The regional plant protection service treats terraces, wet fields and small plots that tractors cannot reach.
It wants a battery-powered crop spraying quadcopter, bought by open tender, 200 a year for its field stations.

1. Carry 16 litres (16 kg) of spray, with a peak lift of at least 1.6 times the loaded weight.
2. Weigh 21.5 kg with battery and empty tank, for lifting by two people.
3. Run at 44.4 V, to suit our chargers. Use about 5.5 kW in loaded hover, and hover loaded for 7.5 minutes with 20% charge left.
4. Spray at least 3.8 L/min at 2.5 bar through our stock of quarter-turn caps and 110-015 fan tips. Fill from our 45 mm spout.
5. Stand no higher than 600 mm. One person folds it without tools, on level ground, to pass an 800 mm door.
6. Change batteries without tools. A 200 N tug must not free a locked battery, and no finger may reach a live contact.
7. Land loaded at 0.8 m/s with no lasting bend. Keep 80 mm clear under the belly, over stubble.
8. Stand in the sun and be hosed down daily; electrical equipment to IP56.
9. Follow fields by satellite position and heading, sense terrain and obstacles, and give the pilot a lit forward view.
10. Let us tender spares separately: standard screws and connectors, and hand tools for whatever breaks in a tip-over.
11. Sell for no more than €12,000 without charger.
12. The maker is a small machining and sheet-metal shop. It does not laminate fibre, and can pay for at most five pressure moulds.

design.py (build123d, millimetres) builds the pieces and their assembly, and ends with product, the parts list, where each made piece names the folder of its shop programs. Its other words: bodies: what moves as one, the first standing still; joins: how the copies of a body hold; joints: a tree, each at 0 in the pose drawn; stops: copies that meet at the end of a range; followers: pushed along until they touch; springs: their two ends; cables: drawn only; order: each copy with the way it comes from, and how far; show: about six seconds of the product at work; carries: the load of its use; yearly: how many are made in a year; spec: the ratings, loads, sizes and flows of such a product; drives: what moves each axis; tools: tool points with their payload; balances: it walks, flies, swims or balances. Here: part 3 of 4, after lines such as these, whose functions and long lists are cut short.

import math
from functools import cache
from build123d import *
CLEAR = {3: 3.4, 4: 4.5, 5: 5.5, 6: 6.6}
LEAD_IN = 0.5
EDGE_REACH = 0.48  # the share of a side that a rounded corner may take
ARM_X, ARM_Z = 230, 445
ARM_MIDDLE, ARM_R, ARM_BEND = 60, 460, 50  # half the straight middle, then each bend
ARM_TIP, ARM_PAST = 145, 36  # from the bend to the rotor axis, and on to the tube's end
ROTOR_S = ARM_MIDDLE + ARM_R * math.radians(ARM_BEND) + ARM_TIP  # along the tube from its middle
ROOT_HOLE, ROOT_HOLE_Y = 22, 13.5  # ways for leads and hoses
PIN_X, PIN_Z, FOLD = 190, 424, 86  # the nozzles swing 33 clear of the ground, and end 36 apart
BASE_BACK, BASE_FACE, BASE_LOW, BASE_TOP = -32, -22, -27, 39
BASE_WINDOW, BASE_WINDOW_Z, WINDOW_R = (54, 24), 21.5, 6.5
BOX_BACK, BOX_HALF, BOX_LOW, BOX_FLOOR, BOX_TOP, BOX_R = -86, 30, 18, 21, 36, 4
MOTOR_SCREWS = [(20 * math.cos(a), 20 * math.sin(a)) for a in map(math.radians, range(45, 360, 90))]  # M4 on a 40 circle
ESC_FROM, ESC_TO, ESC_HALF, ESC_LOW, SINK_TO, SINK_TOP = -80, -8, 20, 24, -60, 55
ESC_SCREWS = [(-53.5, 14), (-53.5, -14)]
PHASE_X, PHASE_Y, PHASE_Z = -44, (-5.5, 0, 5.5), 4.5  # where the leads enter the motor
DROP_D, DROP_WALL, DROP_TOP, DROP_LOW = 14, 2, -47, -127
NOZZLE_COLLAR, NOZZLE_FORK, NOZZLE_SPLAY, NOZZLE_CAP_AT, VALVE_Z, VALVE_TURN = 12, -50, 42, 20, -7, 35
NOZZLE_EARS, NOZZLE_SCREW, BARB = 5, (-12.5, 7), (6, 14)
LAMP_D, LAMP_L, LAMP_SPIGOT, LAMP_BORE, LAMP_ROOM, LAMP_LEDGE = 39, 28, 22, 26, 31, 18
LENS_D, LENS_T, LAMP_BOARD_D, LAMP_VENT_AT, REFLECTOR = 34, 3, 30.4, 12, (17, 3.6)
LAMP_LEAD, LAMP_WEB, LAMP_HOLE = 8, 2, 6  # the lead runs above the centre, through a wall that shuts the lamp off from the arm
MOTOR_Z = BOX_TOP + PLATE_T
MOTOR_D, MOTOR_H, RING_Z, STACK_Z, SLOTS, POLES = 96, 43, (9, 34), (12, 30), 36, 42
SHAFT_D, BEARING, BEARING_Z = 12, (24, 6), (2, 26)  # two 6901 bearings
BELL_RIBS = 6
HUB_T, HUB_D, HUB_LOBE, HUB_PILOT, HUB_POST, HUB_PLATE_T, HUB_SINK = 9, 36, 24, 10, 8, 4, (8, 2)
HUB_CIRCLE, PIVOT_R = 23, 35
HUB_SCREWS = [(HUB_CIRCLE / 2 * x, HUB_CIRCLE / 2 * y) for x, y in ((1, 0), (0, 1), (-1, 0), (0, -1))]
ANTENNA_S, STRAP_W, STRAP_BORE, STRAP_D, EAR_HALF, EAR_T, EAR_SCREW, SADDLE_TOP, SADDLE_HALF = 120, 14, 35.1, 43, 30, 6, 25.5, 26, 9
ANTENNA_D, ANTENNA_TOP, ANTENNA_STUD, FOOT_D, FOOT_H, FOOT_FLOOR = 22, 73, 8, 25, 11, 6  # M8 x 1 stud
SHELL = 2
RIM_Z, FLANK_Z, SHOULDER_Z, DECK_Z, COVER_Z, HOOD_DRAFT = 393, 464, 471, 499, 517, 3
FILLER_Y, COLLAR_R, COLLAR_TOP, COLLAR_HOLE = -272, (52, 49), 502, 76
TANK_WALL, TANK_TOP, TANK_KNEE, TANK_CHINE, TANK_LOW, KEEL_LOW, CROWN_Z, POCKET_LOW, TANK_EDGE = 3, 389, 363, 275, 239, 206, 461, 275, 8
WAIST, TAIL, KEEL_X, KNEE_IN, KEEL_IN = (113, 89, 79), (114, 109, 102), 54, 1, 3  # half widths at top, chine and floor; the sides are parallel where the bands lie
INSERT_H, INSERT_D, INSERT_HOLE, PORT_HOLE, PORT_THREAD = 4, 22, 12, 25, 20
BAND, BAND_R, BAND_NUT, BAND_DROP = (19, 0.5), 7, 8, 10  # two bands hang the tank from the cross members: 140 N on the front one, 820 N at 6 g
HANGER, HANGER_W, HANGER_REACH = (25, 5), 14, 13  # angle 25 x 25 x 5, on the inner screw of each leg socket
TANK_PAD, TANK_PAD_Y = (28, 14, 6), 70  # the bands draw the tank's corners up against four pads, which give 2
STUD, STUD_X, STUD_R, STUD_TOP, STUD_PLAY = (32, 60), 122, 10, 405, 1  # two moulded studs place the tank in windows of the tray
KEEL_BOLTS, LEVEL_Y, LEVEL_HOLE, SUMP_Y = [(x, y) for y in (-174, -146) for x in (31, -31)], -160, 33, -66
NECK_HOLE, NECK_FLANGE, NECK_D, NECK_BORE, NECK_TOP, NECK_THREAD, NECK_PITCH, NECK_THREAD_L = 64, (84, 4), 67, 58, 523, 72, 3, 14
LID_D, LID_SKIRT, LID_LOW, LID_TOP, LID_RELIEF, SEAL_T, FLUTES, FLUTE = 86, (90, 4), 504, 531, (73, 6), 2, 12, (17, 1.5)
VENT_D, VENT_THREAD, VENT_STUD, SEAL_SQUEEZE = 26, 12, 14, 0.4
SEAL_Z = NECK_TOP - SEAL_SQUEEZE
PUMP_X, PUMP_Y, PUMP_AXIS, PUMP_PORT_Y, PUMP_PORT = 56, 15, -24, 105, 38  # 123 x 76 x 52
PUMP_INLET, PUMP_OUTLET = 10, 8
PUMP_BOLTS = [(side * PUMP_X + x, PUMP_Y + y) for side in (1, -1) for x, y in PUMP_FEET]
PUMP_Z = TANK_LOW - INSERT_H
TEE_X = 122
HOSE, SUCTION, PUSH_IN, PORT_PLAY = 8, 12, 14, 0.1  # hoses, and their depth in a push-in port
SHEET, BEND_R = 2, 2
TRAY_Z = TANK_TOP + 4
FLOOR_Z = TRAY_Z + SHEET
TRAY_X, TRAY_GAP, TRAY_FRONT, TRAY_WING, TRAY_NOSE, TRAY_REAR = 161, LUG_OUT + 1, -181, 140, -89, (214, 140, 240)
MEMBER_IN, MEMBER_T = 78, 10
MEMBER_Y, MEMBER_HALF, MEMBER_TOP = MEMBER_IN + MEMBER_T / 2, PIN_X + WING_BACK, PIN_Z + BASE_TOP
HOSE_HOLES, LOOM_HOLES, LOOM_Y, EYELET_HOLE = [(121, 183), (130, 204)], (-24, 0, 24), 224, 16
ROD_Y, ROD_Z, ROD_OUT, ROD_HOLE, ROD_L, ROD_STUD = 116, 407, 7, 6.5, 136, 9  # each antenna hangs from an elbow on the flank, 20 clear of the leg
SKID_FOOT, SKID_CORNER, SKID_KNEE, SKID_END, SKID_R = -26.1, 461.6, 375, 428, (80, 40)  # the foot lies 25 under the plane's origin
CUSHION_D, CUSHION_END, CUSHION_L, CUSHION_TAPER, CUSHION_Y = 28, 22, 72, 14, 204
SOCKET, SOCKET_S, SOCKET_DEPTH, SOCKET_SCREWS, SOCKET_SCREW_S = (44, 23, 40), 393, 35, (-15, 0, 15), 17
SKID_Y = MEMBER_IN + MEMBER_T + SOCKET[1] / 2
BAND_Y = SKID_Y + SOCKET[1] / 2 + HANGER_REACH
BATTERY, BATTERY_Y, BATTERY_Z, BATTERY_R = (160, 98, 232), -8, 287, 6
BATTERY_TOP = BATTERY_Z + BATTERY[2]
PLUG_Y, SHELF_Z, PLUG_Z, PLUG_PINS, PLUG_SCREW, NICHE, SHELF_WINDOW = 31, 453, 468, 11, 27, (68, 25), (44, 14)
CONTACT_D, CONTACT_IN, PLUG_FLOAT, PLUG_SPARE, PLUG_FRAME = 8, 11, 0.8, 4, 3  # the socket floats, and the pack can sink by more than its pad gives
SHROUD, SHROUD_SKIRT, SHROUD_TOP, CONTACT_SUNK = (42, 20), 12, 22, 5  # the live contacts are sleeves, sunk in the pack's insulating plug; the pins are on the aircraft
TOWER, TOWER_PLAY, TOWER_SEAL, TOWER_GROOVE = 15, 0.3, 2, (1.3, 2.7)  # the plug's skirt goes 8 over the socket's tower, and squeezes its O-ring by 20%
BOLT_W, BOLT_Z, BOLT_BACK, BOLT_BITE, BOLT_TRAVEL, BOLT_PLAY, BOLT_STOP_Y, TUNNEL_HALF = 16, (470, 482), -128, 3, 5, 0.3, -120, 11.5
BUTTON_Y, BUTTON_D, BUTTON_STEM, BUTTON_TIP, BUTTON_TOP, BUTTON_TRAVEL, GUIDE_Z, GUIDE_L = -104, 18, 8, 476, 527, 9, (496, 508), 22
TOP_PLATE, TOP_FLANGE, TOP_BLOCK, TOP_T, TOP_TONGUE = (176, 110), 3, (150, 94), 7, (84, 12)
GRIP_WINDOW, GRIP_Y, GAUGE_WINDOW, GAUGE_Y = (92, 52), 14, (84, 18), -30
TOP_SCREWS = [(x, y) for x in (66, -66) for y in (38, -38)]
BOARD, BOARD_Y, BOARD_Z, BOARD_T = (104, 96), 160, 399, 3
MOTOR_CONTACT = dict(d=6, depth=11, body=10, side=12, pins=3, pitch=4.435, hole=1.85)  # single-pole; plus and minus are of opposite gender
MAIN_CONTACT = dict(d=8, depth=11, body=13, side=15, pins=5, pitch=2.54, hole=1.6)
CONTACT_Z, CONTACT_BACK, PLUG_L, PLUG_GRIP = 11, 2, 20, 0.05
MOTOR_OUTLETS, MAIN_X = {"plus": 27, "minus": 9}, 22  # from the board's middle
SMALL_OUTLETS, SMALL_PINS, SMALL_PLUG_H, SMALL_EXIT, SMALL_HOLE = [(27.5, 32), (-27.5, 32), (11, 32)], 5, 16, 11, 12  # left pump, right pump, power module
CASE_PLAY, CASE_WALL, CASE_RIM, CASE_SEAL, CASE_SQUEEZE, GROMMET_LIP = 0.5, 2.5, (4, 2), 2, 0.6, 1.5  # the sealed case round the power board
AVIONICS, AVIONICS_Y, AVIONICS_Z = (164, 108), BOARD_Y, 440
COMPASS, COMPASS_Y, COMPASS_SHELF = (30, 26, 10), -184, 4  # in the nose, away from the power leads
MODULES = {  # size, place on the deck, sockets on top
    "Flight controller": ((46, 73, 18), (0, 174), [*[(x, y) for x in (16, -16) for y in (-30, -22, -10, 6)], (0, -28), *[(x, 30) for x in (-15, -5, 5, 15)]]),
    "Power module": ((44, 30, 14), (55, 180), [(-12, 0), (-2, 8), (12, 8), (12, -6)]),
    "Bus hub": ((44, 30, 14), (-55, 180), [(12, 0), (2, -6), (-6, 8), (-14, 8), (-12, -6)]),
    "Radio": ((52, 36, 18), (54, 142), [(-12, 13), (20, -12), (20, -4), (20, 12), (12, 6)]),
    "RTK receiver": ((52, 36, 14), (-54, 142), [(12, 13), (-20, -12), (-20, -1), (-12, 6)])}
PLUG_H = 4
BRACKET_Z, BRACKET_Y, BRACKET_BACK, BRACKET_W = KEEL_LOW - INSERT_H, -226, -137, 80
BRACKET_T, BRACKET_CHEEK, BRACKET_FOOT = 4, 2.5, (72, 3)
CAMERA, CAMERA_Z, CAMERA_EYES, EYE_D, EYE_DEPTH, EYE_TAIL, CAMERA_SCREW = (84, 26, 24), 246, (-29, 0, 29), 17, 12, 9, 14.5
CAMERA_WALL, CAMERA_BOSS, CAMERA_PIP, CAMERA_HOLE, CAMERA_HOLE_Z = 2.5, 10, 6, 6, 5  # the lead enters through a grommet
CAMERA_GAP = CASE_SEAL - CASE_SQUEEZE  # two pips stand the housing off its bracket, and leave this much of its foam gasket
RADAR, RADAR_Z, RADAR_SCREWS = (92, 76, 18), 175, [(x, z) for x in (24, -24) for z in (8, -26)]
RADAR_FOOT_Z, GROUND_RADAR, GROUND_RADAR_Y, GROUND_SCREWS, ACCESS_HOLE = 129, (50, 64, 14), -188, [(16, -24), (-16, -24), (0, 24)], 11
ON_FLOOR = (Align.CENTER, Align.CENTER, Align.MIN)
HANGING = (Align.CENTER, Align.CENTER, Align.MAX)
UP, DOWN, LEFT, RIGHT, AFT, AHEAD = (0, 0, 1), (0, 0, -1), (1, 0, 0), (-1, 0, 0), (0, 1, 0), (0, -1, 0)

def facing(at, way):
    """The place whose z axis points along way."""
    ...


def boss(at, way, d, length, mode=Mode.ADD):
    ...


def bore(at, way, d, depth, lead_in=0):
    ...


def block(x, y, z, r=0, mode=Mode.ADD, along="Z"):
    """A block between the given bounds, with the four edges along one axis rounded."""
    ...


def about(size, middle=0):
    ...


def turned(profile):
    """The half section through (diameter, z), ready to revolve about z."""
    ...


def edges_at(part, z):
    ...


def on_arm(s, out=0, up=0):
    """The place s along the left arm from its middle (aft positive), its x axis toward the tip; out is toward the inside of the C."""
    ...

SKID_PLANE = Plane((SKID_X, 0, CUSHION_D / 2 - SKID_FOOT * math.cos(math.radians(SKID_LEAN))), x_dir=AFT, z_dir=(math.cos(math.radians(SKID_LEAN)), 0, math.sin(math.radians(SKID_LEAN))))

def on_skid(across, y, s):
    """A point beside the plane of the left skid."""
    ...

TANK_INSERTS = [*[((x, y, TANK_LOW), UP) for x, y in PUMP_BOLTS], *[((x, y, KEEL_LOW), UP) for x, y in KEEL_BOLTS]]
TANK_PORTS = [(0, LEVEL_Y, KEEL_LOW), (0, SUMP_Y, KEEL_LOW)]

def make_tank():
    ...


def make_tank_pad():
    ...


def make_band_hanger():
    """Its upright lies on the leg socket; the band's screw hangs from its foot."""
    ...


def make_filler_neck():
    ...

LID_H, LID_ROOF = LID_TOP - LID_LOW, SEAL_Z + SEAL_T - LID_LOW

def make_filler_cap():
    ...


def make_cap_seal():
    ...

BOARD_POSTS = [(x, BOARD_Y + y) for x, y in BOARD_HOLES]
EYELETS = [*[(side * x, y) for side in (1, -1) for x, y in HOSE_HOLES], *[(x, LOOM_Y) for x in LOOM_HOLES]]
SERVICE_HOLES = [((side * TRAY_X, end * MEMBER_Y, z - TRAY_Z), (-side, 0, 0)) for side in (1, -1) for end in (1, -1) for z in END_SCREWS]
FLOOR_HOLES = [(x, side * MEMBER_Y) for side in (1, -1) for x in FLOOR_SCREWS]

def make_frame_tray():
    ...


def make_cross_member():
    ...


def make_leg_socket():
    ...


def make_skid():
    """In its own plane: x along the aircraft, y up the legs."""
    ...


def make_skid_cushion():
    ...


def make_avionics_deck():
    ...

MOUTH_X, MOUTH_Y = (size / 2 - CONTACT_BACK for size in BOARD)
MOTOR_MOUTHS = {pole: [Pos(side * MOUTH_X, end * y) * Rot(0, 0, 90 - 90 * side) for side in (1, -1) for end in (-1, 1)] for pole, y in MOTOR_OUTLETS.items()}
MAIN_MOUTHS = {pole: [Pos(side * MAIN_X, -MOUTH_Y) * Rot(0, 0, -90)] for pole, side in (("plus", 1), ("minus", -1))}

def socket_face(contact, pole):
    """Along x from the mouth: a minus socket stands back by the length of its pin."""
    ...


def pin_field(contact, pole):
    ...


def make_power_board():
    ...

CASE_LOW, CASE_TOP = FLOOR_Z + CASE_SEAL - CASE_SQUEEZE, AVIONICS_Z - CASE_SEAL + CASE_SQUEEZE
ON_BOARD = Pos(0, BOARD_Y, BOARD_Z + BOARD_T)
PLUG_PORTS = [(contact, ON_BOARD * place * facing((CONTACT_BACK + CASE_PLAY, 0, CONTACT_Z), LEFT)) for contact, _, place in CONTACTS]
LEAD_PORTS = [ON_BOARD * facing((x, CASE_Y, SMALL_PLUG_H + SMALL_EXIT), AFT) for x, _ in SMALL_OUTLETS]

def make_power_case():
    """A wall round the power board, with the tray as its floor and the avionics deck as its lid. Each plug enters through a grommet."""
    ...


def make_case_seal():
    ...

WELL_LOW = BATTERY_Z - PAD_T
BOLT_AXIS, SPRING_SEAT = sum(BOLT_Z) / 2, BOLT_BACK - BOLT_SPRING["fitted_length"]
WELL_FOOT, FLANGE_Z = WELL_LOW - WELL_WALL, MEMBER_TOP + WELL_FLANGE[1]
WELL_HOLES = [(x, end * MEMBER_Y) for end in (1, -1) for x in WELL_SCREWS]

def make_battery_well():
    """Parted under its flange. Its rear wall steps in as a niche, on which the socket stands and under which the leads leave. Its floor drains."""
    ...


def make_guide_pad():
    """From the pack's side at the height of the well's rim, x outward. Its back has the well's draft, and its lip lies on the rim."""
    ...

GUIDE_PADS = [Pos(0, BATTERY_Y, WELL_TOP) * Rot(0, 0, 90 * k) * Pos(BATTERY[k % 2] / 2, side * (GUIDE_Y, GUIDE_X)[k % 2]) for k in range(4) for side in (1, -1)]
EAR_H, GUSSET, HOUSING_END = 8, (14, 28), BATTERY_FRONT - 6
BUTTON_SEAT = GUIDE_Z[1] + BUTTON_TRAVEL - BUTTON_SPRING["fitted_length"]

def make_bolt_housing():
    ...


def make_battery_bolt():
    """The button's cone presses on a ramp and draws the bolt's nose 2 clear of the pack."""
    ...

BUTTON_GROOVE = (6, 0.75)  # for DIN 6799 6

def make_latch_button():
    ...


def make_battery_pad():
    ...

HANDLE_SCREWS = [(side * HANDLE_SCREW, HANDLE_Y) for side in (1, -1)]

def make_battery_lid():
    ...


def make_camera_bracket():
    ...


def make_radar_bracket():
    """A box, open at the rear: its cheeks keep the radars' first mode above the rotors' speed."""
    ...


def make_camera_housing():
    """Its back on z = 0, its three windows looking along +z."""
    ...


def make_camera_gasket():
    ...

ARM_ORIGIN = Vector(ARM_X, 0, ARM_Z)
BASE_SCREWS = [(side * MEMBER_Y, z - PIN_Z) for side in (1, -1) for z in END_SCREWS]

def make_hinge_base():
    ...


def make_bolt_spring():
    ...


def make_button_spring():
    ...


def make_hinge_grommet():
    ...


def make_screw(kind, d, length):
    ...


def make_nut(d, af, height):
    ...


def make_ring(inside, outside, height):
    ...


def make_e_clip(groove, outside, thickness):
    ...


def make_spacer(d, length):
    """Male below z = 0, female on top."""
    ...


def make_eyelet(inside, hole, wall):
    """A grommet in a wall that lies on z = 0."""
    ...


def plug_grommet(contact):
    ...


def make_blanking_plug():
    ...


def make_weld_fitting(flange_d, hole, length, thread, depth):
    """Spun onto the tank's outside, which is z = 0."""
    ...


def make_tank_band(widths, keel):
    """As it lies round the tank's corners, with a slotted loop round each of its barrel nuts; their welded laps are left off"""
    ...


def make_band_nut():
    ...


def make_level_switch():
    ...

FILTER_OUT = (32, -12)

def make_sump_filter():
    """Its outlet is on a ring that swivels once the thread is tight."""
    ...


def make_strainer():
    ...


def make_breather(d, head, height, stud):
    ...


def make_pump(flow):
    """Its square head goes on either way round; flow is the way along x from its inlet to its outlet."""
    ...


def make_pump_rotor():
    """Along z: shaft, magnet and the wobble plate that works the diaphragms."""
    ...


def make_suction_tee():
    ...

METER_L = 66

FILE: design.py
def make_flow_meter():
    """Along z from its inlet; the tee's stem goes in at the far end."""
    with BuildPart() as meter:
        revolve(turned([(9, 0), (19, 0), (19, 14), (26, 16), (26, 48), (18, 50), (18, METER_L), (12, METER_L), (12, METER_L - 12), (9, METER_L - 12)]), Axis.Z)
        bore((0, 0, 0), UP, SUCTION + PORT_PLAY, PUSH_IN)
    return meter.part


TEE_PORT = 20


def make_delivery_tee():
    stem = TEE_X - PUMP_X - PUMP_PORT
    with BuildPart() as tee:
        Sphere(8.5)
        boss((0, 0, 0), RIGHT, 13, stem)
        boss((0, 0, 0), RIGHT, PUMP_OUTLET, stem + 12)
        for way in (UP, AFT):
            boss((0, 0, 0), way, 15, TEE_PORT)
        for way, length in ((UP, TEE_PORT), (AFT, TEE_PORT), (RIGHT, stem + 12)):
            bore((0, 0, 0), way, 6, length)
        for way in (UP, AFT):
            bore(Vector(way) * (TEE_PORT - PUSH_IN), way, HOSE + PORT_PLAY, PUSH_IN)
    return tee.part


def nozzle_branches():
    return [Location((0, 0, NOZZLE_FORK), (0, 180 - side * NOZZLE_SPLAY, 0)) for side in (1, -1)]


def make_nozzle_body():
    """From the drop tube's end: slit collar, hose barb, diaphragm check valve on the side, bayonet nut and fork. The slit also drains the tube."""
    with BuildPart() as body:
        revolve(turned([(0, NOZZLE_FORK - 6), (16, NOZZLE_FORK - 6), (22, NOZZLE_FORK), (22, -42), (29, -41), (29, -30), (19, -28), (19, 6), (22, 7), (22, NOZZLE_COLLAR),
                        (DROP_D, NOZZLE_COLLAR), (DROP_D, 0), (BARB[0], 0), BARB, (0, BARB[1])]), Axis.Z)
        x, z = NOZZLE_SCREW
        block((x - 4, -DROP_D / 2 - 1), about(2 * NOZZLE_EARS), (2, NOZZLE_COLLAR), 1)
        block((2 * x, -HOSE / 2), about(1.2), (-1, NOZZLE_COLLAR), mode=Mode.SUBTRACT)
        bore((x, 0, z), AHEAD, CLEAR[3], 2 * NOZZLE_EARS)
        bore((x, 0, z), AFT, 3, 2 * NOZZLE_EARS)
        block(about(6), about(40), (-41, -31), 2)
        valve = Rot(0, 0, VALVE_TURN) * Location((0, 0, VALVE_Z), (0, 90, 0))
        revolve(valve * turned([(0, 7.5), (17, 7.5), (17, 11), (32, 13), (32, 24), (20, 25), (20, 34), (17, 36), (0, 36)]), Axis.Z.located(valve))
        for branch in nozzle_branches():
            with Locations(branch):
                Cylinder(7.5, NOZZLE_CAP_AT + 6, align=ON_FLOOR)
        for branch in nozzle_branches():
            with Locations(branch):
                Cylinder(2, NOZZLE_CAP_AT + 6, align=ON_FLOOR, mode=Mode.SUBTRACT)
        bore((0, 0, BARB[1]), DOWN, 4.4, BARB[1] + 2 - NOZZLE_FORK)
    return body.part


def make_nozzle_cap():
    with BuildPart() as cap:
        revolve(turned([(15, 0), (25, 0), (28, 3), (28, 11), (22, 16), (12, 17), (10, 20), (1, 20), (1, 12), (6, 6), (15, 6)]), Axis.Z)
        for side in (1, -1):
            block((side * 12, side * 20), about(4), (4, 13), 1.5)
    return cap.part


def make_motor_base():
    with BuildPart() as base:
        boss((0, 0, 0), UP, 72, 8)
        block((PHASE_X, -30), about(21), (0, 8), 2)
        with Locations((0, 0, 0)), PolarLocations(36, 3):
            Cylinder(9, 8, align=ON_FLOOR, mode=Mode.SUBTRACT)
        boss((0, 0, 0), UP, 30, BEARING_Z[1] + BEARING[1])
        bore((0, 0, 0), UP, BEARING[0], BEARING_Z[0] + BEARING[1])
        bore((0, 0, BEARING_Z[1]), UP, *BEARING)
        bore((0, 0, 0), UP, BEARING[0] - 3, MOTOR_H)
        for x, y in MOTOR_SCREWS:
            bore((x, y, 0), UP, 4, 8)
    return base.part


def make_motor_stator():
    with BuildPart() as stator:
        with BuildSketch(Plane.XY.offset(STACK_Z[0])):
            Circle(43)
            with PolarLocations(37, SLOTS, start_angle=180 / SLOTS):
                Rectangle(14, 2, mode=Mode.SUBTRACT)
            with PolarLocations(21, 6):
                Circle(4.5, mode=Mode.SUBTRACT)
            Circle(15, mode=Mode.SUBTRACT)
        extrude(amount=STACK_Z[1] - STACK_Z[0])
        with BuildSketch(Plane.XY.offset(STACK_Z[0] - 2.5)):  # the coils
            with PolarLocations(35.5, SLOTS):
                Rectangle(10, 4.6)
        extrude(amount=STACK_Z[1] - STACK_Z[0] + 5)
    return stator.part


def make_motor_ring():
    with BuildPart() as rotor:
        add(Pos(0, 0, RING_Z[0]) * make_ring(MOTOR_D - 4, MOTOR_D, RING_Z[1] - RING_Z[0]))
        with BuildSketch(Plane.XY.offset(STACK_Z[0])):  # the magnets
            with PolarLocations(45, POLES):
                Rectangle(3, 5)
        extrude(amount=STACK_Z[1] - STACK_Z[0])
    return rotor.part


def make_motor_bell():
    top, rim, seat = MOTOR_H, RING_Z[1], BEARING_Z[1] + BEARING[1]
    with BuildPart() as bell:
        revolve(turned([(0, 0.6), (15, 0.6), (15, BEARING_Z[0]), (SHAFT_D, BEARING_Z[0]), (SHAFT_D, seat), (15, seat), (15, seat + 1), (34, seat + 1), (40, rim + 3.5), (MOTOR_D - 8, rim + 1),
                        (MOTOR_D - 8, rim), (MOTOR_D, rim), (MOTOR_D, rim + 2.5), (MOTOR_D - 4, rim + 4.5), (MOTOR_D - 12, rim + 4.5), (MOTOR_D - 14, rim + 3.5), (46, rim + 6), (HUB_D, top),
                        (HUB_PILOT - 0.05, top), (HUB_PILOT - 0.05, top + 4), (0, top + 4)]), Axis.Z)
        with Locations((0, 0, rim + 3.7)), PolarLocations(31.5, BELL_RIBS):
            Box(22, 3, 3, align=ON_FLOOR)
        for x, y in HUB_SCREWS:
            bore((x, y, top), DOWN, 4, 9)
    return bell.part


def make_esc():
    with BuildPart() as esc:
        block((ESC_FROM, ESC_TO), about(2 * ESC_HALF), (ESC_LOW, BOX_TOP), 2)
        block((ESC_FROM, SINK_TO), about(2 * ESC_HALF), (BOX_TOP, MOTOR_Z + 8), 2)
        with BuildSketch(Plane.XZ):
            Polygon((ESC_FROM + 1, MOTOR_Z), (SINK_TO - 1, MOTOR_Z), (SINK_TO - 1, SINK_TOP - 3), (ESC_FROM + 1, SINK_TOP), align=None)
        fin = extrude(amount=1, both=True, mode=Mode.PRIVATE)
        add([Pos(0, 6 * k, 0) * fin for k in range(-3, 4)])
        for x, y in ESC_SCREWS:
            bore((x, y, BOX_TOP), DOWN, 3, 7)
    return esc.part


def make_lamp_reflector():
    """Its rim on z = 0, under the lens."""
    rim, (throat, depth) = LAMP_ROOM - 0.2, REFLECTOR
    with BuildPart() as reflector:
        revolve(turned([(rim, 0), (rim, -1.5), (throat + 2, -depth), (throat, -depth), (rim - 2, 0)]), Axis.Z)
    return reflector.part


def make_antenna():
    with BuildPart() as antenna:
        boss((0, 0, 0), UP, ANTENNA_D, ANTENNA_TOP - SADDLE_TOP - FOOT_FLOOR)
        fillet(antenna.edges().sort_by(Axis.Z)[-1], 3)
        boss((0, 0, 0), DOWN, ANTENNA_STUD, FOOT_FLOOR + ANTENNA_STUD)
    return antenna.part


def make_rod_antenna():
    """Its elbow's seat on x = 0, its stud toward -x."""
    with BuildPart() as rod:
        revolve(Pos(ROD_OUT, 0) * turned([(0, -ROD_L), (5, -ROD_L), (7, -ROD_L / 2 - 20), (9, -ROD_L / 2 - 16), (9, 0), (0, 0)]), Axis((ROD_OUT, 0, 0), UP))
        boss((0, 0, 0), LEFT, 11, ROD_OUT + 5.5)
        boss((0, 0, 0), RIGHT, 6, ROD_STUD)
    return rod.part


SHROUD_Z, CONTACT_SLEEVE = PLUG_Z + PLUG_SPARE, (CONTACT_D + 0.1, CONTACT_D + 3, CONTACT_IN + PLUG_SPARE)  # the sleeves' sprung leaves are left off


def tower_outline(grow=0):
    with BuildSketch() as outline:
        SlotCenterToCenter(2 * PLUG_PINS, TOWER + 2 * grow)
    return outline.sketch


def make_pack_plug():
    """The roof of its skirt on z = 0. A 12 mm finger stays 3 short of the contacts."""
    with BuildPart() as plug:
        block(*map(about, SHROUD), (-SHROUD_SKIRT, SHROUD_TOP), 3)
        extrude(tower_outline(TOWER_PLAY), SHROUD_SKIRT, dir=DOWN, mode=Mode.SUBTRACT)
        chamfer(plug.faces().sort_by(Axis.Z)[0].inner_wires()[0].edges(), 1.2)
        for side in (1, -1):
            bore((side * PLUG_PINS, 0, 0), UP, CONTACT_D + 0.2, CONTACT_SUNK, LEAD_IN)
            bore((side * PLUG_PINS, 0, CONTACT_SUNK), UP, *CONTACT_SLEEVE[1:])
    return plug.part


def make_battery_pack():
    top = BATTERY[2]
    with BuildPart() as pack:
        block(about(BATTERY[0]), about(BATTERY[1]), (0, top), BATTERY_R)
        chamfer(edges_at(pack.part, 0), 4)
        block(about(NICHE[0] + 2), (BATTERY[1] / 2 + 2 - NICHE[1], BATTERY[1]), (0, SHROUD_Z - BATTERY_Z), mode=Mode.SUBTRACT)
        block(about(SHROUD[0]), (PLUG_Y - BATTERY_Y - SHROUD[1] / 2, BATTERY[1]), (0, SHROUD_Z - BATTERY_Z + SHROUD_TOP), mode=Mode.SUBTRACT)
        block(about(BOLT_W + 3), about(2 * BOLT_BITE + 2, -BATTERY[1] / 2), (BOLT_Z[0] - BOLT_PLAY - BATTERY_Z, BOLT_Z[1] + 2 - BATTERY_Z), mode=Mode.SUBTRACT)
        block(about(GRIP_WINDOW[0]), about(GRIP_WINDOW[1], GRIP_Y), (top - 22, top), 6, Mode.SUBTRACT)
        block(about(GAUGE_WINDOW[0] - 1), about(GAUGE_WINDOW[1] - 1, GAUGE_Y), (top, top + TOP_T - 1), 5.5)
        for k in range(-2, 3):  # charge lamps
            bore((12 * k, GAUGE_Y, top + TOP_T - 1), DOWN, 5, 1)
        for x, y in TOP_SCREWS + HANDLE_SCREWS:
            bore((x, y, top), DOWN, 4, 11)
    return pack.part


CARRIER_NECK, SOCKET_TAIL, TOWER_SEAL_Z = (34, 11), 7, PLUG_Z - SHELF_Z - 4


def make_socket_frame():
    with BuildPart() as frame:
        block(about(2 * PLUG_SCREW + 9), about(17), (0, PLUG_FRAME), 3)
        block(*(about(size + 2 * PLUG_FLOAT) for size in CARRIER_NECK), (0, PLUG_FRAME), 2, Mode.SUBTRACT)
        for side in (1, -1):
            bore((side * PLUG_SCREW, 0, 0), UP, CLEAR[3], PLUG_FRAME)
    return frame.part

def make_battery_socket():
    """The contact carrier, which floats in its frame."""
    height, (depth, width) = PLUG_Z - SHELF_Z, TOWER_GROOVE
    with BuildPart() as socket:
        extrude(Pos(0, 0, PLUG_FRAME) * tower_outline(), height - PLUG_FRAME, dir=UP)
        chamfer(edges_at(socket.part, height), 1)
        extrude(Pos(0, 0, TOWER_SEAL_Z) * (tower_outline() - tower_outline(-depth)), width / 2, both=True, mode=Mode.SUBTRACT)
        block(*map(about, CARRIER_NECK), (-1, PLUG_FRAME), 2)
        block(about(CARRIER_NECK[0] + 6), about(CARRIER_NECK[1]), (-2, -0.1), 2)
        for side in (1, -1):
            boss((side * PLUG_PINS, 0, 0), DOWN, 10.5, SOCKET_TAIL)
            bore((side * PLUG_PINS, 0, height), DOWN, CONTACT_D, height + SOCKET_TAIL)
    return socket.part


def make_socket_seal():
    with BuildPart() as seal:
        extrude(tower_outline(TOWER_SEAL - TOWER_GROOVE[0]) - tower_outline(-TOWER_GROOVE[0]), TOWER_SEAL / 2, both=True)
        fillet(seal.edges().filter_by(Plane.XY), EDGE_REACH * TOWER_SEAL)
    return seal.part


def make_socket_pin():
    tip = SHROUD_Z + CONTACT_SUNK + CONTACT_IN - SHELF_Z
    with BuildPart() as pin:
        revolve(turned([(0, -SOCKET_TAIL), (CONTACT_D, -SOCKET_TAIL), (CONTACT_D, tip - 1.5), (CONTACT_D - 3, tip), (0, tip)]), Axis.Z)
    return pin.part


def make_power_socket(contact, pole):
    """On the board, with its mouth at x = 0."""
    face = socket_face(contact, pole)
    with BuildPart() as socket:
        block((face - contact["side"], face), about(contact["side"]), (0, CONTACT_Z + contact["side"] / 2), 1)
        with Locations(*pin_field(contact, pole)):
            Box(*[0.65 * contact["hole"]] * 2, BOARD_T + 0.5, align=HANGING)
        if face:
            boss((face, 0, CONTACT_Z), LEFT, contact["d"] + PLUG_GRIP, contact["depth"])
        else:
            bore((0, 0, CONTACT_Z), RIGHT, contact["d"], contact["depth"], LEAD_IN)
    return socket.part


def make_power_plug(contact, pole):
    face = socket_face(contact, pole)
    with BuildPart() as plug:
        boss((face, 0, CONTACT_Z), LEFT, contact["body"], PLUG_L - face)
        chamfer(plug.edges().filter_by(GeomType.CIRCLE), LEAD_IN)
        if face:
            bore((face, 0, CONTACT_Z), LEFT, contact["d"], contact["depth"] + 1, LEAD_IN)
        else:
            boss((0, 0, CONTACT_Z), RIGHT, contact["d"] + PLUG_GRIP, contact["depth"] - 1)
    return plug.part


def make_small_plug():
    """XT30: the cut corners, toward -x, are at the minus contact."""
    with BuildPart() as plug:
        block(about(10.2), about(5.2), (0, SMALL_PLUG_H))
        chamfer(plug.edges().filter_by(Axis.Z).group_by(Axis.X)[0], 1.6)
    return plug.part


def make_module(name):
    size, _, sockets = MODULES[name]
    with BuildPart() as module:
        block(about(size[0]), about(size[1]), (0, size[2]), 4)
        chamfer(edges_at(module.part, size[2]), 1)
        for x, y in sockets:
            block(about(7, x), about(5, y), (size[2], size[2] + PLUG_H))
        if name == "Radio":  # its fan
            bore((-4, -4, size[2]), DOWN, 24, 4)
            boss((-4, -4, size[2]), DOWN, 10, 4)
    return module.part


def make_compass():
    with BuildPart() as compass:
        block(about(COMPASS[0]), about(COMPASS[1]), (0, COMPASS[2]), 3)
        chamfer(edges_at(compass.part, COMPASS[2]), 1)
    return compass.part


def make_eye():
    with BuildPart() as eye:
        revolve(turned([(0, -EYE_TAIL), (EYE_D - 6, -EYE_TAIL), (EYE_D - 6, 0), (EYE_D - 0.3, 0), (EYE_D - 0.3, EYE_DEPTH - 1), (EYE_D - 4, EYE_DEPTH - 1), (EYE_D - 8, EYE_DEPTH - 3), (0, EYE_DEPTH - 2)]), Axis.Z)
    return eye.part


def make_radar(size, screws):
    """Its back on z = 0, looking along +z."""
    with BuildPart() as radar:
        block(about(size[0]), about(size[1]), (0, size[2]), 6)
        chamfer(edges_at(radar.part, size[2]), 2.5)
        for x, y in screws:
            bore((x, y, 0), UP, 3, 8)
    return radar.part


# ================================================================ leads and hoses
# Supply: the 12-cell pack, 44.4 V, 22 Ah, 125 A in loaded hover, 157 A at the motors' rating and 304 A at peak, reaches the power board by two 4 AWG leads
#   on 8 mm plugs. It has its own fuse and protection board, and its contacts are shrouded. There is no stop button: the radio disarms, and pulling the pack isolates everything.
# 44.4 V rail: four pairs of 6 mm plugs, which pass the arm's grommets; 10 AWG, 30 A each in hover and 75 A at peak, to the 80 A speed controllers;
#   three phase leads to each motor. Motor, controller and plate are changed as one unit, with their leads.
#   A rotor lifts 102 N at 2900 rpm in loaded hover, and 180 N at 4000 rpm.
# 44.4 V, fused 5 A each (NANO2 885, which break 1500 A; a shorted pump lead draws under 900): two XT30 outlets to the pumps (60 W), one to the power module.
# 5 V 3 A from the power module: radio, RTK receiver (by the hub), flight controller, and through it compass, flow meter and level switch.
# 12 V 3 A from the power module: bus hub, and through it both radars. 12 V 0.2 A from each speed controller: its tip lamp.
# Signals: flight controller to each speed controller and pump (PWM); radars by CAN; camera and its lamps on the radio; four coaxial leads.
# Liquid: filter, flow meter and tee to both pumps; the left pump feeds both front nozzles, the right pump both rear ones.
#   Both inlets face the tee. Eight 110-015 tips pass 4.3 L/min at 2.5 bar. Each hose runs from a push-in port to the barb of its nozzle, which slides off the tube.
BEND = 3.2  # radius of a bend, in diameters
MAIN, POWER, PHASE, SIGNAL, THIN, FEED = 10, 5, 5, 3, 2.5, 3.5
RED, BLACK, GREY, CLEAR_HOSE = "red rubber", "black rubber", "grey rubber", "white plastic"
HINGE_IN, HINGE_OUT = 152, 203  # x between which the leads bend; the fold draws 30 mm out of their bows in the body
ARM_LEADS = {  # diameter, finish, (across, up) in the root hole, (out, up) at the tip, where it turns, lanes in the body (front, rear), their height
    "hose": (HOSE, CLEAR_HOSE, (0, -4.5), (0, 7.7), 0, (121, 130), 472),
    "plus": (POWER, RED, (4, 3), (-6.5, 7), -15, (90, 108), 470),
    "minus": (POWER, BLACK, (-4, 3), (6.5, 7), -15, (96, 102), 470),
    "signal": (SIGNAL, GREY, (-2, 8), (2.5, 12.8), -21, (93, 105), 479)}


def course(body, d, *corners):
    """Points and directions along straight runs that bends join."""
    corners = [Vector(c) for c in corners]
    ways = [(b - a).normalized() for a, b in zip(corners, corners[1:])]
    points = [(corners[0], ways[0])]
    for corner, a, b in zip(corners[1:], ways, ways[1:]):
        reach = BEND * d * math.tan(math.radians(a.get_angle(b)) / 2)
        points += [(corner - a * reach, a), (corner + b * reach, b)]
    points.append((corners[-1], ways[-1]))
    return [(body, p, way) for k, (p, way) in enumerate(points) if k == 0 or (p - points[k - 1][0]).length > 1]


def cable(d, finish, through):
    return {"d": d, "finish": finish, "through": [[body, [round(v, 2) for v in p], [round(v, 3) for v in way]] for body, p, way in through]}


def flipped(through, x=1, y=1):
    return [(body, Vector(p.X * x, p.Y * y, p.Z), Vector(way.X * x, way.Y * y, way.Z)) for body, p, way in through]


def socket_of(module, k):
    size, place, sockets = MODULES[module]
    return Vector(place[0] + sockets[k][0], place[1] + sockets[k][1], AVIONICS_Z + SHEET + size[2] + PLUG_H)


def lifted(point, z):
    return Vector(point.X, point.Y, z)


def in_arm(arm, lead):
    """From the knuckle to the rear tip of the left arm."""
    d, _, (across, up), tip, turn = ARM_LEADS[lead][:5]
    y, z, bend_end = ROOT_HOLE_Y + across, ARM_Z + up, ROTOR_S - ARM_TIP
    through = course(arm, d, (HINGE_OUT, y, z), (ARM_X - across, y, z), on_arm(ARM_MIDDLE, -across, up).origin)
    for k in range(1, 5):
        share = max(0, k - 1) / 3
        place = on_arm(ARM_MIDDLE + (bend_end - ARM_MIDDLE) * k / 4, -across + (tip[0] + across) * share, up + (tip[1] - up) * share)
        through.append((arm, place.origin, place.x_dir))
    end = DROP_LOW + BARB[1] if lead == "hose" else ESC_LOW
    return through + course(arm, d, on_arm(ROTOR_S - 80, *tip).origin, on_arm(ROTOR_S + turn, *tip).origin, on_arm(ROTOR_S + turn, tip[0], end).origin)


def to_hinge(lane, high, y, z):
    """Over the rear cross member and out through the left hinge base."""
    return [(lane, y, high), (lane + 22, y, high), (HINGE_IN - 12, y, z), (HINGE_IN, y, z)] if lane < 100 else [(lane, y, high), (HINGE_IN - 12, y, z), (HINGE_IN, y, z)]


def arm_cables():
    cables, tee_y, tee_z = [], PUMP_Y + PUMP_PORT_Y, PUMP_Z + PUMP_AXIS
    for side, arm in ((1, "left arm"), (-1, "right arm")):
        for rear, end in enumerate((-1, 1)):
            for lead, (d, finish, (across, up), _, _, lanes, high) in ARM_LEADS.items():
                lane, y, z = lanes[rear], end * (ROOT_HOLE_Y + across), ARM_Z + up
                if lead == "hose":
                    hole_y = HOSE_HOLES[rear][1]
                    if (side > 0) != bool(rear):
                        start = [(TEE_X, tee_y, tee_z + TEE_PORT - PUSH_IN), (TEE_X, tee_y, tee_z + 36), (lane, hole_y, TANK_KNEE - 20)]
                    else:
                        start = [(-TEE_X, tee_y + TEE_PORT - PUSH_IN, tee_z), (-TEE_X, hole_y - 12, tee_z), (lane - 14, hole_y - 12, tee_z + 4 - 9 * rear), (lane, hole_y, TANK_KNEE - 20)]
                    corners = [*start, (lane, hole_y, high), (lane, MEMBER_IN - 6, high), (lane, y + 42 * (1 - rear), z), *[(lane, y, z)] * (1 - rear), (HINGE_IN + 4, y, z)]
                elif lead == "signal":
                    plug = socket_of("Flight controller", rear)
                    corners = [plug, lifted(plug, high), (lane, plug.Y, high), *to_hinge(lane, high, y, z)]
                else:
                    start = Vector(MOUTH_X + PLUG_L, BOARD_Y + end * MOTOR_OUTLETS[lead], BOARD_Z + BOARD_T + CONTACT_Z)
                    corners = [start, (lane, start.Y, start.Z), (lane, start.Y, high), *to_hinge(lane, high, y, z)]
                cables.append(cable(d, finish, flipped(course("frame", d, *corners) + flipped(in_arm(arm, lead), y=end), side)))
            tip = on_arm(end * ROTOR_S).from_local_coords
            for y, finish in zip(PHASE_Y, (RED, BLACK, "blue rubber")):
                cables.append(cable(PHASE, finish, flipped(course(arm, PHASE, tip((SINK_TO, y, MOTOR_Z + PHASE_Z)), tip((PHASE_X, y, MOTOR_Z + PHASE_Z))), side)))
            cables.append(cable(THIN, BLACK, flipped(course(arm, THIN, tip((-12, 0, ESC_LOW)), tip((-12, 0, 12)), tip((10, 0, LAMP_LEAD)), tip((ARM_PAST + LAMP_LEDGE, 0, LAMP_LEAD))), side)))
        y, z, plug = ROOT_HOLE_Y + 2, ARM_Z + 8, socket_of("RTK receiver", 1 if side < 0 else 2)
        high, lane = 485 + 3 * (side > 0), 99
        inside = course("frame", THIN, plug, lifted(plug, high), (side * lane, plug.Y, high), *[(side * p[0], *p[1:]) for p in to_hinge(lane, high, side * y, z)])
        outside = course(arm, THIN, (HINGE_OUT, y, z), (ARM_X - 2, y, z), on_arm(ANTENNA_S, -2, 8).origin, on_arm(ANTENNA_S, 0, SADDLE_TOP - ANTENNA_STUD).origin)
        cables.append(cable(THIN, BLACK, inside + flipped(outside, side, side)))
    return cables


def body_cables():
    cables, board_top = [], BOARD_Z + BOARD_T
    outlets = [Vector(x, BOARD_Y + y, board_top + SMALL_PLUG_H) for x, y in SMALL_OUTLETS]

    def lead(d, finish, *corners):
        cables.append(cable(d, finish, course("frame", d, *corners)))

    def arch(a, b, high):
        lead(SIGNAL, GREY, a, lifted(a, high), lifted(b, high), b)

    def down(d, plug, high, hole, lane, *onward):
        """From a socket over the deck's rear edge, through the floor, and forward between the pumps."""
        x, y = hole[0], LOOM_Y + hole[1]
        lead(d, BLACK, plug, lifted(plug, high), (x, y, high), (x, y, TANK_CHINE + 30), (lane[0], y, lane[1]), *onward)

    for side, finish in ((1, RED), (-1, BLACK)):
        tail, plug = Vector(side * PLUG_PINS, PLUG_Y, SHELF_Z - SOCKET_TAIL), Vector(side * MAIN_X, BOARD_Y - MOUTH_Y - PLUG_L, board_top + CONTACT_Z)
        lead(MAIN, finish, tail, lifted(tail, plug.Z), plug - Vector(0, 16, 0), plug)
        plug, rod = socket_of("Radio", 1 if side > 0 else 2), Vector(side * (TRAY_X - ROD_STUD), ROD_Y, ROD_Z)
        high = 484 if side > 0 else 492
        lead(THIN, BLACK, plug, lifted(plug, high), (side * 112, ROD_Y + 8, high), (side * 132, ROD_Y + 4, 481), (side * 143, ROD_Y, FLANK_Z), (side * 143, ROD_Y, ROD_Z), rod)
        outlet, motor = outlets[side < 0], Vector(side * PUMP_X, PUMP_Y, PUMP_Z + PUMP_AXIS)
        down(FEED, outlet, outlet.Z + SMALL_EXIT, (side * (LOOM_HOLES[2] + 3.5), 1), (side * 14, 229), (side * 14, -2, 229), motor + Vector(-side * 12, -17, 0), motor + Vector(-side * 12, 0, 0))
        down(SIGNAL, socket_of("Flight controller", 12 if side > 0 else 9), 475, (side * (LOOM_HOLES[2] - 1), 3.5), (side * 10, 229), (side * 10, -7, 229),
             motor + Vector(side * 10, -22, 0), motor + Vector(side * 10, 0, 0))
    outlet, inlet = outlets[2], socket_of("Power module", 2)
    lead(FEED, RED, outlet, lifted(outlet, outlet.Z + SMALL_EXIT), (outlet.X, LOOM_Y + 11, outlet.Z + SMALL_EXIT), (inlet.X - 20, LOOM_Y + 6, 473), lifted(inlet, 473), inlet)
    arch(socket_of("Power module", 0), socket_of("Flight controller", 3), 475)
    arch(socket_of("Bus hub", 0), socket_of("Flight controller", 7), 475)
    arch(socket_of("Power module", 1), socket_of("Bus hub", 1), 481)
    arch(socket_of("Radio", 0), socket_of("Flight controller", 2), 474.5)
    arch(socket_of("RTK receiver", 0), socket_of("Flight controller", 6), 474.5)
    arch(socket_of("Radio", 4), socket_of("Power module", 3), 474.5)
    arch(socket_of("RTK receiver", 3), socket_of("Bus hub", 4), 471)
    compass, plug = Vector(COMPASS[0] / 2, COMPASS_Y, FLANGE_Z + COMPASS_SHELF + COMPASS[2] / 2), socket_of("Flight controller", 8)
    lead(SIGNAL, BLACK, plug, lifted(plug, 492), (91, 100, 492), (91, -130, 492), compass + Vector(24, 0, 0), compass)
    meter = Vector(0, PUMP_Y + PUMP_PORT_Y - 24 - METER_L, PUMP_Z + PUMP_AXIS)
    down(SIGNAL, socket_of("Flight controller", 11), 475, (2, 0), (3, 234), (0, meter.Y + 32, 234), meter + Vector(0, 32, 13))
    switch, behind, ahead = Vector(0, LEVEL_Y, KEEL_LOW - INSERT_H - 8), BAND[0] - BAND_Y, -BAND[0] - BAND_Y
    down(SIGNAL, socket_of("Flight controller", 10), 475, (-2, 0), (-5, 234), (-5, -16, 234), (-59, -30, 232), (-59, behind, 229), (-56, behind, 181), (0, -BAND_Y, 181), lifted(switch, 181), switch)
    ground, front = Vector(0, GROUND_RADAR_Y + GROUND_RADAR[1] / 2, RADAR_FOOT_Z - 7), Vector(-RADAR[0] / 2, BRACKET_Y - 8, RADAR_Z)
    down(SIGNAL, socket_of("Bus hub", 2), 472, (3.5 - LOOM_HOLES[2], -1.5), (-9, 234), (-9, -13, 234), (-63, -26, 232), (-63, ahead, 229), (-52, ahead, ground.Z + 20), ground + Vector(0, 24, 0), ground)
    down(SIGNAL, socket_of("Bus hub", 3), 476, (-LOOM_HOLES[2] - 0.5, -3.5), (-13, 234), (-13, -10, 234), (-67, -22, 234), (-67, -180, 234), front + Vector(-14, 0, 0), front)
    camera = Vector(0, BRACKET_Y - CAMERA_GAP - CAMERA_HOLE_Z, CAMERA_Z + CAMERA[1] / 2)
    down(FEED, socket_of("Radio", 3), 486, (LOOM_HOLES[2] - 1, -3), (9, 234), (9, -14, 234), (62, -26, 231), (70, -73, 195), (70, -166, 213), (52, -190, 197), (66, camera.Y, 230),
         (44, camera.Y - 2, camera.Z + 13), camera + Vector(0, 0, 13), camera + Vector(0, 0, -7.5))
    for x in CAMERA_EYES[::2]:
        side = math.copysign(4, x)
        lead(1.6, BLACK, (side, camera.Y, CAMERA_Z + 3.8), (2 * side, camera.Y, CAMERA_Z + 7), (x - 2 * side, camera.Y, CAMERA_Z + 7), (x - side, camera.Y, CAMERA_Z + 3.8))
    sump = Vector(0, SUMP_Y + FILTER_OUT[0], KEEL_LOW - INSERT_H + FILTER_OUT[1])
    lead(SUCTION, CLEAR_HOSE, sump - Vector(0, PUSH_IN, 0), sump + Vector(0, 16, 0), meter - Vector(0, 16, 0), meter + Vector(0, PUSH_IN, 0))
    return cables


# ================================================================ places
ARMS = [Rot(0, 0, 0), Rot(0, 0, 180)]  # left, right: the same parts
HINGES = [arm * Pos(PIN_X, 0, PIN_Z) for arm in ARMS]
CLAMPS = [arm * Pos(ARM_ORIGIN) for arm in ARMS]
ANTENNAS = [arm * on_arm(ANTENNA_S).location for arm in ARMS]
TIPS = [arm * on_arm(end * ROTOR_S).location for arm in ARMS for end in (1, -1)]
ROTORS = ["left rear", "left front", "right front", "right rear"]  # the first and third turn anticlockwise
MOTORS = [tip * Pos(0, 0, MOTOR_Z) for tip in TIPS]
HUBS = [motor * Pos(0, 0, MOTOR_H) * Rot(0, 0, 90) for motor in MOTORS]
BLADES = [hub * Rot(0, 0, turn) * Pos(PIVOT_R, 0, HUB_T) for hub in HUBS for turn in (0, 180)]
LAMPS = [tip * Location((ARM_PAST, 0, 0), (0, 90, 0)) for tip in TIPS]
NOZZLES = [Pos((tip * Pos(0, 0, DROP_LOW)).position) for tip in TIPS]
SKIDS = [arm * SKID_PLANE.location for arm in ARMS]
SOCKETS = [arm * Plane(on_skid(0, end * SKID_Y, SOCKET_S), x_dir=SKID_PLANE.z_dir * end, z_dir=SKID_PLANE.y_dir).location for arm in ARMS for end in (1, -1)]
INBOARD = SOCKET_SCREWS[::2] * 2  # which of its two screws, in each socket
HANGERS = [socket * Pos(x, SOCKET[1] / 2, 0) for socket, x in zip(SOCKETS, INBOARD)]
BAND_NUTS = [hanger * Pos(0, HANGER_REACH, -BAND_DROP) for hanger in HANGERS]  # rear, front, front, rear
RODS = [Pos(side * TRAY_X, ROD_Y, ROD_Z) * Rot(0, 0, 90 - 90 * side) for side in (1, -1)]
MEMBERS = [Pos(0, end * MEMBER_Y, FLOOR_Z) for end in (1, -1)]
PUMPS = [Pos(side * PUMP_X, PUMP_Y, PUMP_Z) for side in (1, -1)]
TEE_AT = Vector(0, PUMP_Y + PUMP_PORT_Y, PUMP_Z + PUMP_AXIS)
ON_DECK = {name: Pos(*place, AVIONICS_Z + SHEET) for name, (_, place, _) in MODULES.items()}
ON_BATTERY = Pos(0, BATTERY_Y, BATTERY_TOP)
CAMERA_PLACE = facing((0, BRACKET_Y - CAMERA_GAP, CAMERA_Z), AHEAD)
RADAR_PLACE = facing((0, BRACKET_Y, RADAR_Z), AHEAD)
GROUND_PLACE = facing((0, GROUND_RADAR_Y, RADAR_FOOT_Z), DOWN)
LOWER_POST, UPPER_POST, DECK_POST = DECK_Z - SHELL - MEMBER_TOP, COVER_Z - SHELL - DECK_Z, AVIONICS_Z - BOARD_Z - BOARD_T

SCREWS = {  # those in metal carry a dry locking patch (DIN 267-28)
    "Floor screw": ("ISO7380", 4, 10), "Base screw": ("ISO10642", 5, 20), "Socket screw": ("ISO4762", 5, 30), "Leg screw": ("ISO4762", 5, 30),
    "Hanger screw": ("ISO7380", 5, 35), "Band screw": ("ISO4762", 4, 25), "Pump screw": ("ISO7380", 5, 12), "Keel screw": ("ISO7380", 5, 16), "Camera screw": ("TAPPING", 2.9, 9.5), "Radar screw": ("ISO7380", 3, 10), "Ground radar screw": ("ISO7380", 3, 10),
    "Deck screw": ("ISO7380", 3, 8), "Well screw": ("ISO4762", 4, 12), "Housing screw": ("ISO4762", 4, 20), "Connector screw": ("TAPPING", 2.9, 9.5), "Bolt stop": ("ISO4762", 4, 30), "Cover screw": ("ISO7380", 4, 10),
    "Nozzle screw": ("ISO4762", 3, 10), "Lid screw": ("ISO7380", 4, 16), "Handle screw": ("ISO7380", 4, 20), "Clamp screw": ("ISO4762", 4, 16), "Strap screw": ("ISO4762", 3, 12), "Cross bolt": ("ISO4762", 4, 50),
    "Motor screw": ("ISO10642", 4, 12), "Controller screw": ("ISO7380", 3, 10), "Plate screw": ("ISO4762", 3, 22), "Hub screw": ("ISO7380", 4, 35), "Blade screw": ("ISO7380", 5, 30)}


def many(part, places):
    return [place * part for place in places]


def screws(name, places):
    return many(make_screw(*SCREWS[name]), places)


if __name__ == "__main__":
    assembly = Compound(children=[
        Pos(0, 0, TRAY_Z) * make_frame_tray(),  # Frame tray-1
        *many(make_ring(3, 4.2, BOARD_Z - TRAY_Z), [Pos(x, y, TRAY_Z) for x, y in BOARD_POSTS]),  # Board standoff
        *many(make_eyelet(12, EYELET_HOLE, SHEET), [Pos(x, y, TRAY_Z) for x, y in EYELETS]),  # Floor grommet
        *many(make_cross_member(), MEMBERS),  # Cross member
        *screws("Floor screw", [facing((x, y, TRAY_Z), DOWN) for x, y in FLOOR_HOLES]),  # Floor screw
        *many(make_leg_socket(), SOCKETS),  # Leg socket
        *screws("Socket screw", [socket * facing((-x, SOCKET[1] / 2, SOCKET_SCREW_S), AFT) for socket, x in zip(SOCKETS, INBOARD)]),  # Socket screw
        *many(make_band_hanger(), HANGERS),  # Band hanger
        *screws("Hanger screw", [hanger * facing((0, HANGER[1], SOCKET_SCREW_S), AFT) for hanger in HANGERS]),  # Hanger screw
        *screws("Leg screw", [socket * facing((0, SOCKET[1] / 2, SOCKET_SCREW_S), AFT) for socket in SOCKETS]),  # Leg screw
        *many(make_skid(), SKIDS),  # Skid
        *many(make_skid_cushion(), [skid * facing((end * CUSHION_Y, SKID_FOOT, 0), LEFT) for skid in SKIDS for end in (1, -1)]),  # Skid cushion
        *many(make_hinge_base(), HINGES),  # Hinge base
        *screws("Base screw", [hinge * facing((BASE_BACK, y, z), LEFT) for hinge in HINGES for y, z in BASE_SCREWS]),  # Base screw
        *many(make_blanking_plug(), [Pos(0, 0, TRAY_Z) * facing(at, way) for at, way in SERVICE_HOLES]),  # Blanking plug
        *many(make_hinge_grommet(), [hinge * facing((BASE_BACK, 0, BASE_WINDOW_Z), RIGHT) for hinge in HINGES]),  # Hinge grommet
        Location() * make_tank(),  # Tank-1
        *many(make_weld_fitting(INSERT_D, INSERT_HOLE, 10, 5, 12), [facing(at, -Vector(way)) for at, way in TANK_INSERTS]),  # Tank insert
        *many(make_weld_fitting(36, PORT_HOLE, 6, PORT_THREAD, 10), [facing(at, DOWN) for at in TANK_PORTS]),  # Tank port
        *many(make_tank_pad(), [Pos(side * STUD_X, end * TANK_PAD_Y, TRAY_Z - TANK_PAD[2]) for side in (1, -1) for end in (1, -1)]),  # Tank pad
        Pos(0, -BAND_Y, 0) * make_tank_band(WAIST, keel=True),  # Front band-1
        Pos(0, BAND_Y, 0) * make_tank_band(TAIL, keel=False),  # Rear band-1
        *many(make_band_nut(), BAND_NUTS[1:3]),  # Front band nut
        *many(make_band_nut(), BAND_NUTS[::3]),  # Rear band nut
        *screws("Band screw", [hanger * Pos(0, HANGER_REACH, HANGER[1]) for hanger in HANGERS]),  # Band screw
        Pos(0, FILLER_Y, CROWN_Z) * make_filler_neck(),  # Filler neck-1
        Pos(0, FILLER_Y, NECK_TOP) * make_strainer(),  # Strainer-1
        Pos(0, FILLER_Y, LID_LOW) * make_filler_cap(),  # Filler cap-1
        Pos(0, FILLER_Y, SEAL_Z) * make_cap_seal(),  # Cap seal-1
        Pos(0, FILLER_Y, LID_TOP) * make_breather(VENT_THREAD, VENT_D, 2.5, VENT_STUD),  # Cap vent-1
        facing((0, FILLER_Y, LID_LOW + LID_ROOF), DOWN) * make_nut(VENT_THREAD, 18, 6),  # Vent nut-1
        Pos(0, LEVEL_Y, KEEL_LOW - INSERT_H) * make_level_switch(),  # Level switch-1
        Pos(0, SUMP_Y, KEEL_LOW - INSERT_H) * make_sump_filter(),  # Sump filter-1
        PUMPS[0] * make_pump(1),  # Left pump-1
        PUMPS[1] * make_pump(-1),  # Right pump-1
        PUMPS[0] * facing((0, 0, PUMP_AXIS), AFT) * make_pump_rotor(),  # Left pump rotor-1
        PUMPS[1] * facing((0, 0, PUMP_AXIS), AFT) * make_pump_rotor(),  # Right pump rotor-1
        *screws("Pump screw", [facing((x, y, PUMP_Z - 4), DOWN) for x, y in PUMP_BOLTS]),  # Pump screw
        Pos(TEE_AT) * make_suction_tee(),  # Suction tee-1
        facing(TEE_AT - Vector(0, 24 + METER_L, 0), AFT) * make_flow_meter(),  # Flow meter-1
        *many(make_delivery_tee(), [Pos(TEE_AT + Vector(TEE_X, 0, 0)), Plane(TEE_AT - Vector(TEE_X, 0, 0), x_dir=RIGHT, z_dir=AFT).location]),  # Delivery tee
        Pos(0, BRACKET_Y, BRACKET_Z - SHEET) * make_camera_bracket(),  # Camera bracket-1
        Pos(0, BRACKET_Y, BRACKET_Z - SHEET) * make_radar_bracket(),  # Radar bracket-1
        *many(make_ring(5.3, 10, 1), [facing((x, y, BRACKET_Z - SHEET - BRACKET_T), DOWN) for x, y in KEEL_BOLTS]),  # Keel washer
        *screws("Keel screw", [facing((x, y, BRACKET_Z - SHEET - BRACKET_T - 1), DOWN) for x, y in KEEL_BOLTS]),  # Keel screw
        CAMERA_PLACE * make_camera_housing(),  # Camera housing-1
        CAMERA_PLACE * Pos(0, 0, -CASE_SEAL) * make_camera_gasket(),  # Camera gasket-1
        CAMERA_PLACE * facing((0, CAMERA[1] / 2 - CAMERA_WALL, CAMERA_HOLE_Z), AFT) * make_eyelet(FEED, CAMERA_HOLE, CAMERA_WALL),  # Camera grommet-1
        CAMERA_PLACE * Pos(0, 0, CAMERA[2] - EYE_DEPTH) * make_eye(),  # Camera-1
        *many(make_eye(), [CAMERA_PLACE * Pos(x, 0, CAMERA[2] - EYE_DEPTH) for x in CAMERA_EYES[::2]]),  # Headlamp
        *screws("Camera screw", [CAMERA_PLACE * facing((side * CAMERA_SCREW, 0, -CAMERA_GAP - SHEET), DOWN) for side in (1, -1)]),  # Camera screw
        RADAR_PLACE * make_radar(RADAR, RADAR_SCREWS),  # Obstacle radar-1
        *screws("Radar screw", [RADAR_PLACE * facing((x, z, -BRACKET_T), DOWN) for x, z in RADAR_SCREWS]),  # Radar screw
        GROUND_PLACE * make_radar(GROUND_RADAR, [(x, -y) for x, y in GROUND_SCREWS]),  # Ground radar-1
        *screws("Ground radar screw", [Pos(x, GROUND_RADAR_Y + y, RADAR_FOOT_Z + BRACKET_FOOT[1]) for x, y in GROUND_SCREWS]),  # Ground radar screw
        Pos(0, BOARD_Y, BOARD_Z) * make_power_board(),  # Power board-1
        *many(make_power_socket(MOTOR_CONTACT, "plus"), [ON_BOARD * place for place in MOTOR_MOUTHS["plus"]]),  # Motor socket
        *many(make_power_socket(MOTOR_CONTACT, "minus"), [ON_BOARD * place for place in MOTOR_MOUTHS["minus"]]),  # Motor return socket
        *many(make_power_plug(MOTOR_CONTACT, "plus"), [ON_BOARD * place for place in MOTOR_MOUTHS["plus"]]),  # Motor plug
        *many(make_power_plug(MOTOR_CONTACT, "minus"), [ON_BOARD * place for place in MOTOR_MOUTHS["minus"]]),  # Motor return plug
        *many(make_power_socket(MAIN_CONTACT, "plus"), [ON_BOARD * place for place in MAIN_MOUTHS["plus"]]),  # Battery terminal
        *many(make_power_socket(MAIN_CONTACT, "minus"), [ON_BOARD * place for place in MAIN_MOUTHS["minus"]]),  # Battery return terminal
        *many(make_power_plug(MAIN_CONTACT, "plus"), [ON_BOARD * place for place in MAIN_MOUTHS["plus"]]),  # Battery plug
        *many(make_power_plug(MAIN_CONTACT, "minus"), [ON_BOARD * place for place in MAIN_MOUTHS["minus"]]),  # Battery return plug
        *many(make_small_plug(), [Pos(x, BOARD_Y + y, BOARD_Z + BOARD_T) for x, y in SMALL_OUTLETS]),  # Small plug
        Location() * make_power_case(),  # Power case-1
        *many(make_case_seal(), [Pos(0, BOARD_Y, z) for z in (CASE_LOW - CASE_SEAL, CASE_TOP)]),  # Case seal
        *many(plug_grommet(MAIN_CONTACT), [place for contact, place in PLUG_PORTS if contact is MAIN_CONTACT]),  # Battery plug grommet
        *many(plug_grommet(MOTOR_CONTACT), [place for contact, place in PLUG_PORTS if contact is MOTOR_CONTACT]),  # Motor plug grommet
        *many(make_eyelet(FEED, SMALL_HOLE, CASE_WALL), LEAD_PORTS),  # Lead grommet

        *many(make_spacer(3, DECK_POST), [Pos(x, y, BOARD_Z + BOARD_T) for x, y in BOARD_POSTS]),  # Deck post
        Pos(0, AVIONICS_Y, AVIONICS_Z) * make_avionics_deck(),  # Avionics deck-1
        *screws("Deck screw", [Pos(x, y, AVIONICS_Z + SHEET) for x, y in BOARD_POSTS]),  # Deck screw
        ON_DECK["Flight controller"] * make_module("Flight controller"),  # Flight controller-1
        ON_DECK["Power module"] * make_module("Power module"),  # Power module-1
        ON_DECK["Bus hub"] * make_module("Bus hub"),  # Bus hub-1
        ON_DECK["Radio"] * make_module("Radio"),  # Radio-1
        ON_DECK["RTK receiver"] * make_module("RTK receiver"),  # RTK receiver-1
        *many(make_rod_antenna(), RODS),  # Rod antenna
        *many(make_nut(6, 10, 3.2), [rod * facing((-SHEET, 0, 0), RIGHT) for rod in RODS]),  # Rod nut
        Location() * make_battery_well(),  # Battery well-1
        *screws("Well screw", [Pos(x, y, FLANGE_Z) for x, y in WELL_HOLES[:-2]]),  # Well screw
        Location() * make_bolt_housing(),  # Bolt housing-1
        *screws("Housing screw", [Pos(x, y, FLANGE_Z + EAR_H) for x, y in WELL_HOLES[-2:]]),  # Housing screw
        Pos(0, COMPASS_Y, FLANGE_Z + COMPASS_SHELF) * make_compass(),  # Compass-1
        Pos(0, PLUG_Y, SHELF_Z) * make_socket_frame(),  # Socket frame-1
        Pos(0, BATTERY_Y, WELL_LOW) * make_battery_pad(),  # Battery pad-1
        *many(make_guide_pad(), GUIDE_PADS),  # Guide pad
        Pos(0, PLUG_Y, SHELF_Z) * make_battery_socket(),  # Battery socket-1
        Pos(0, PLUG_Y, SHELF_Z + TOWER_SEAL_Z) * make_socket_seal(),  # Socket seal-1
        *many(make_socket_pin(), [Pos(side * PLUG_PINS, PLUG_Y, SHELF_Z) for side in (1, -1)]),  # Socket pin
        *screws("Connector screw", [Pos(side * PLUG_SCREW, PLUG_Y, SHELF_Z + PLUG_FRAME) for side in (1, -1)]),  # Connector screw
        Location() * make_battery_bolt(),  # Battery bolt-1
        facing((0, BOLT_BACK, BOLT_AXIS), AHEAD) * make_bolt_spring(),  # Bolt spring-1
        *screws("Bolt stop", [facing((TUNNEL_HALF, BOLT_STOP_Y, BOLT_AXIS), LEFT)]),  # Bolt stop
        facing((-TUNNEL_HALF, BOLT_STOP_Y, BOLT_AXIS), RIGHT) * make_nut(4, 7, 5),  # Stop nut-1
        Pos(0, BUTTON_Y, BUTTON_TIP) * make_latch_button(),  # Latch button-1
        Pos(0, BUTTON_Y, BUTTON_SEAT) * make_button_spring(),  # Button spring-1
        Pos(0, BUTTON_Y, GUIDE_Z[0] - 0.7) * Rot(0, 0, 180) * make_e_clip(BUTTON_GROOVE[0], 12, 0.7),  # Button clip-1
        Pos(0, BATTERY_Y, BATTERY_Z) * make_battery_pack(),  # Battery pack-1
        Pos(0, PLUG_Y, SHROUD_Z) * make_pack_plug(),  # Pack plug-1
        *many(make_ring(*CONTACT_SLEEVE), [Pos(side * PLUG_PINS, PLUG_Y, SHROUD_Z + CONTACT_SUNK) for side in (1, -1)]),  # Pack contact
        ON_BATTERY * make_battery_lid(),  # Battery lid-1
        *screws("Lid screw", [ON_BATTERY * Pos(x, y, TOP_T) for x, y in TOP_SCREWS]),  # Lid screw
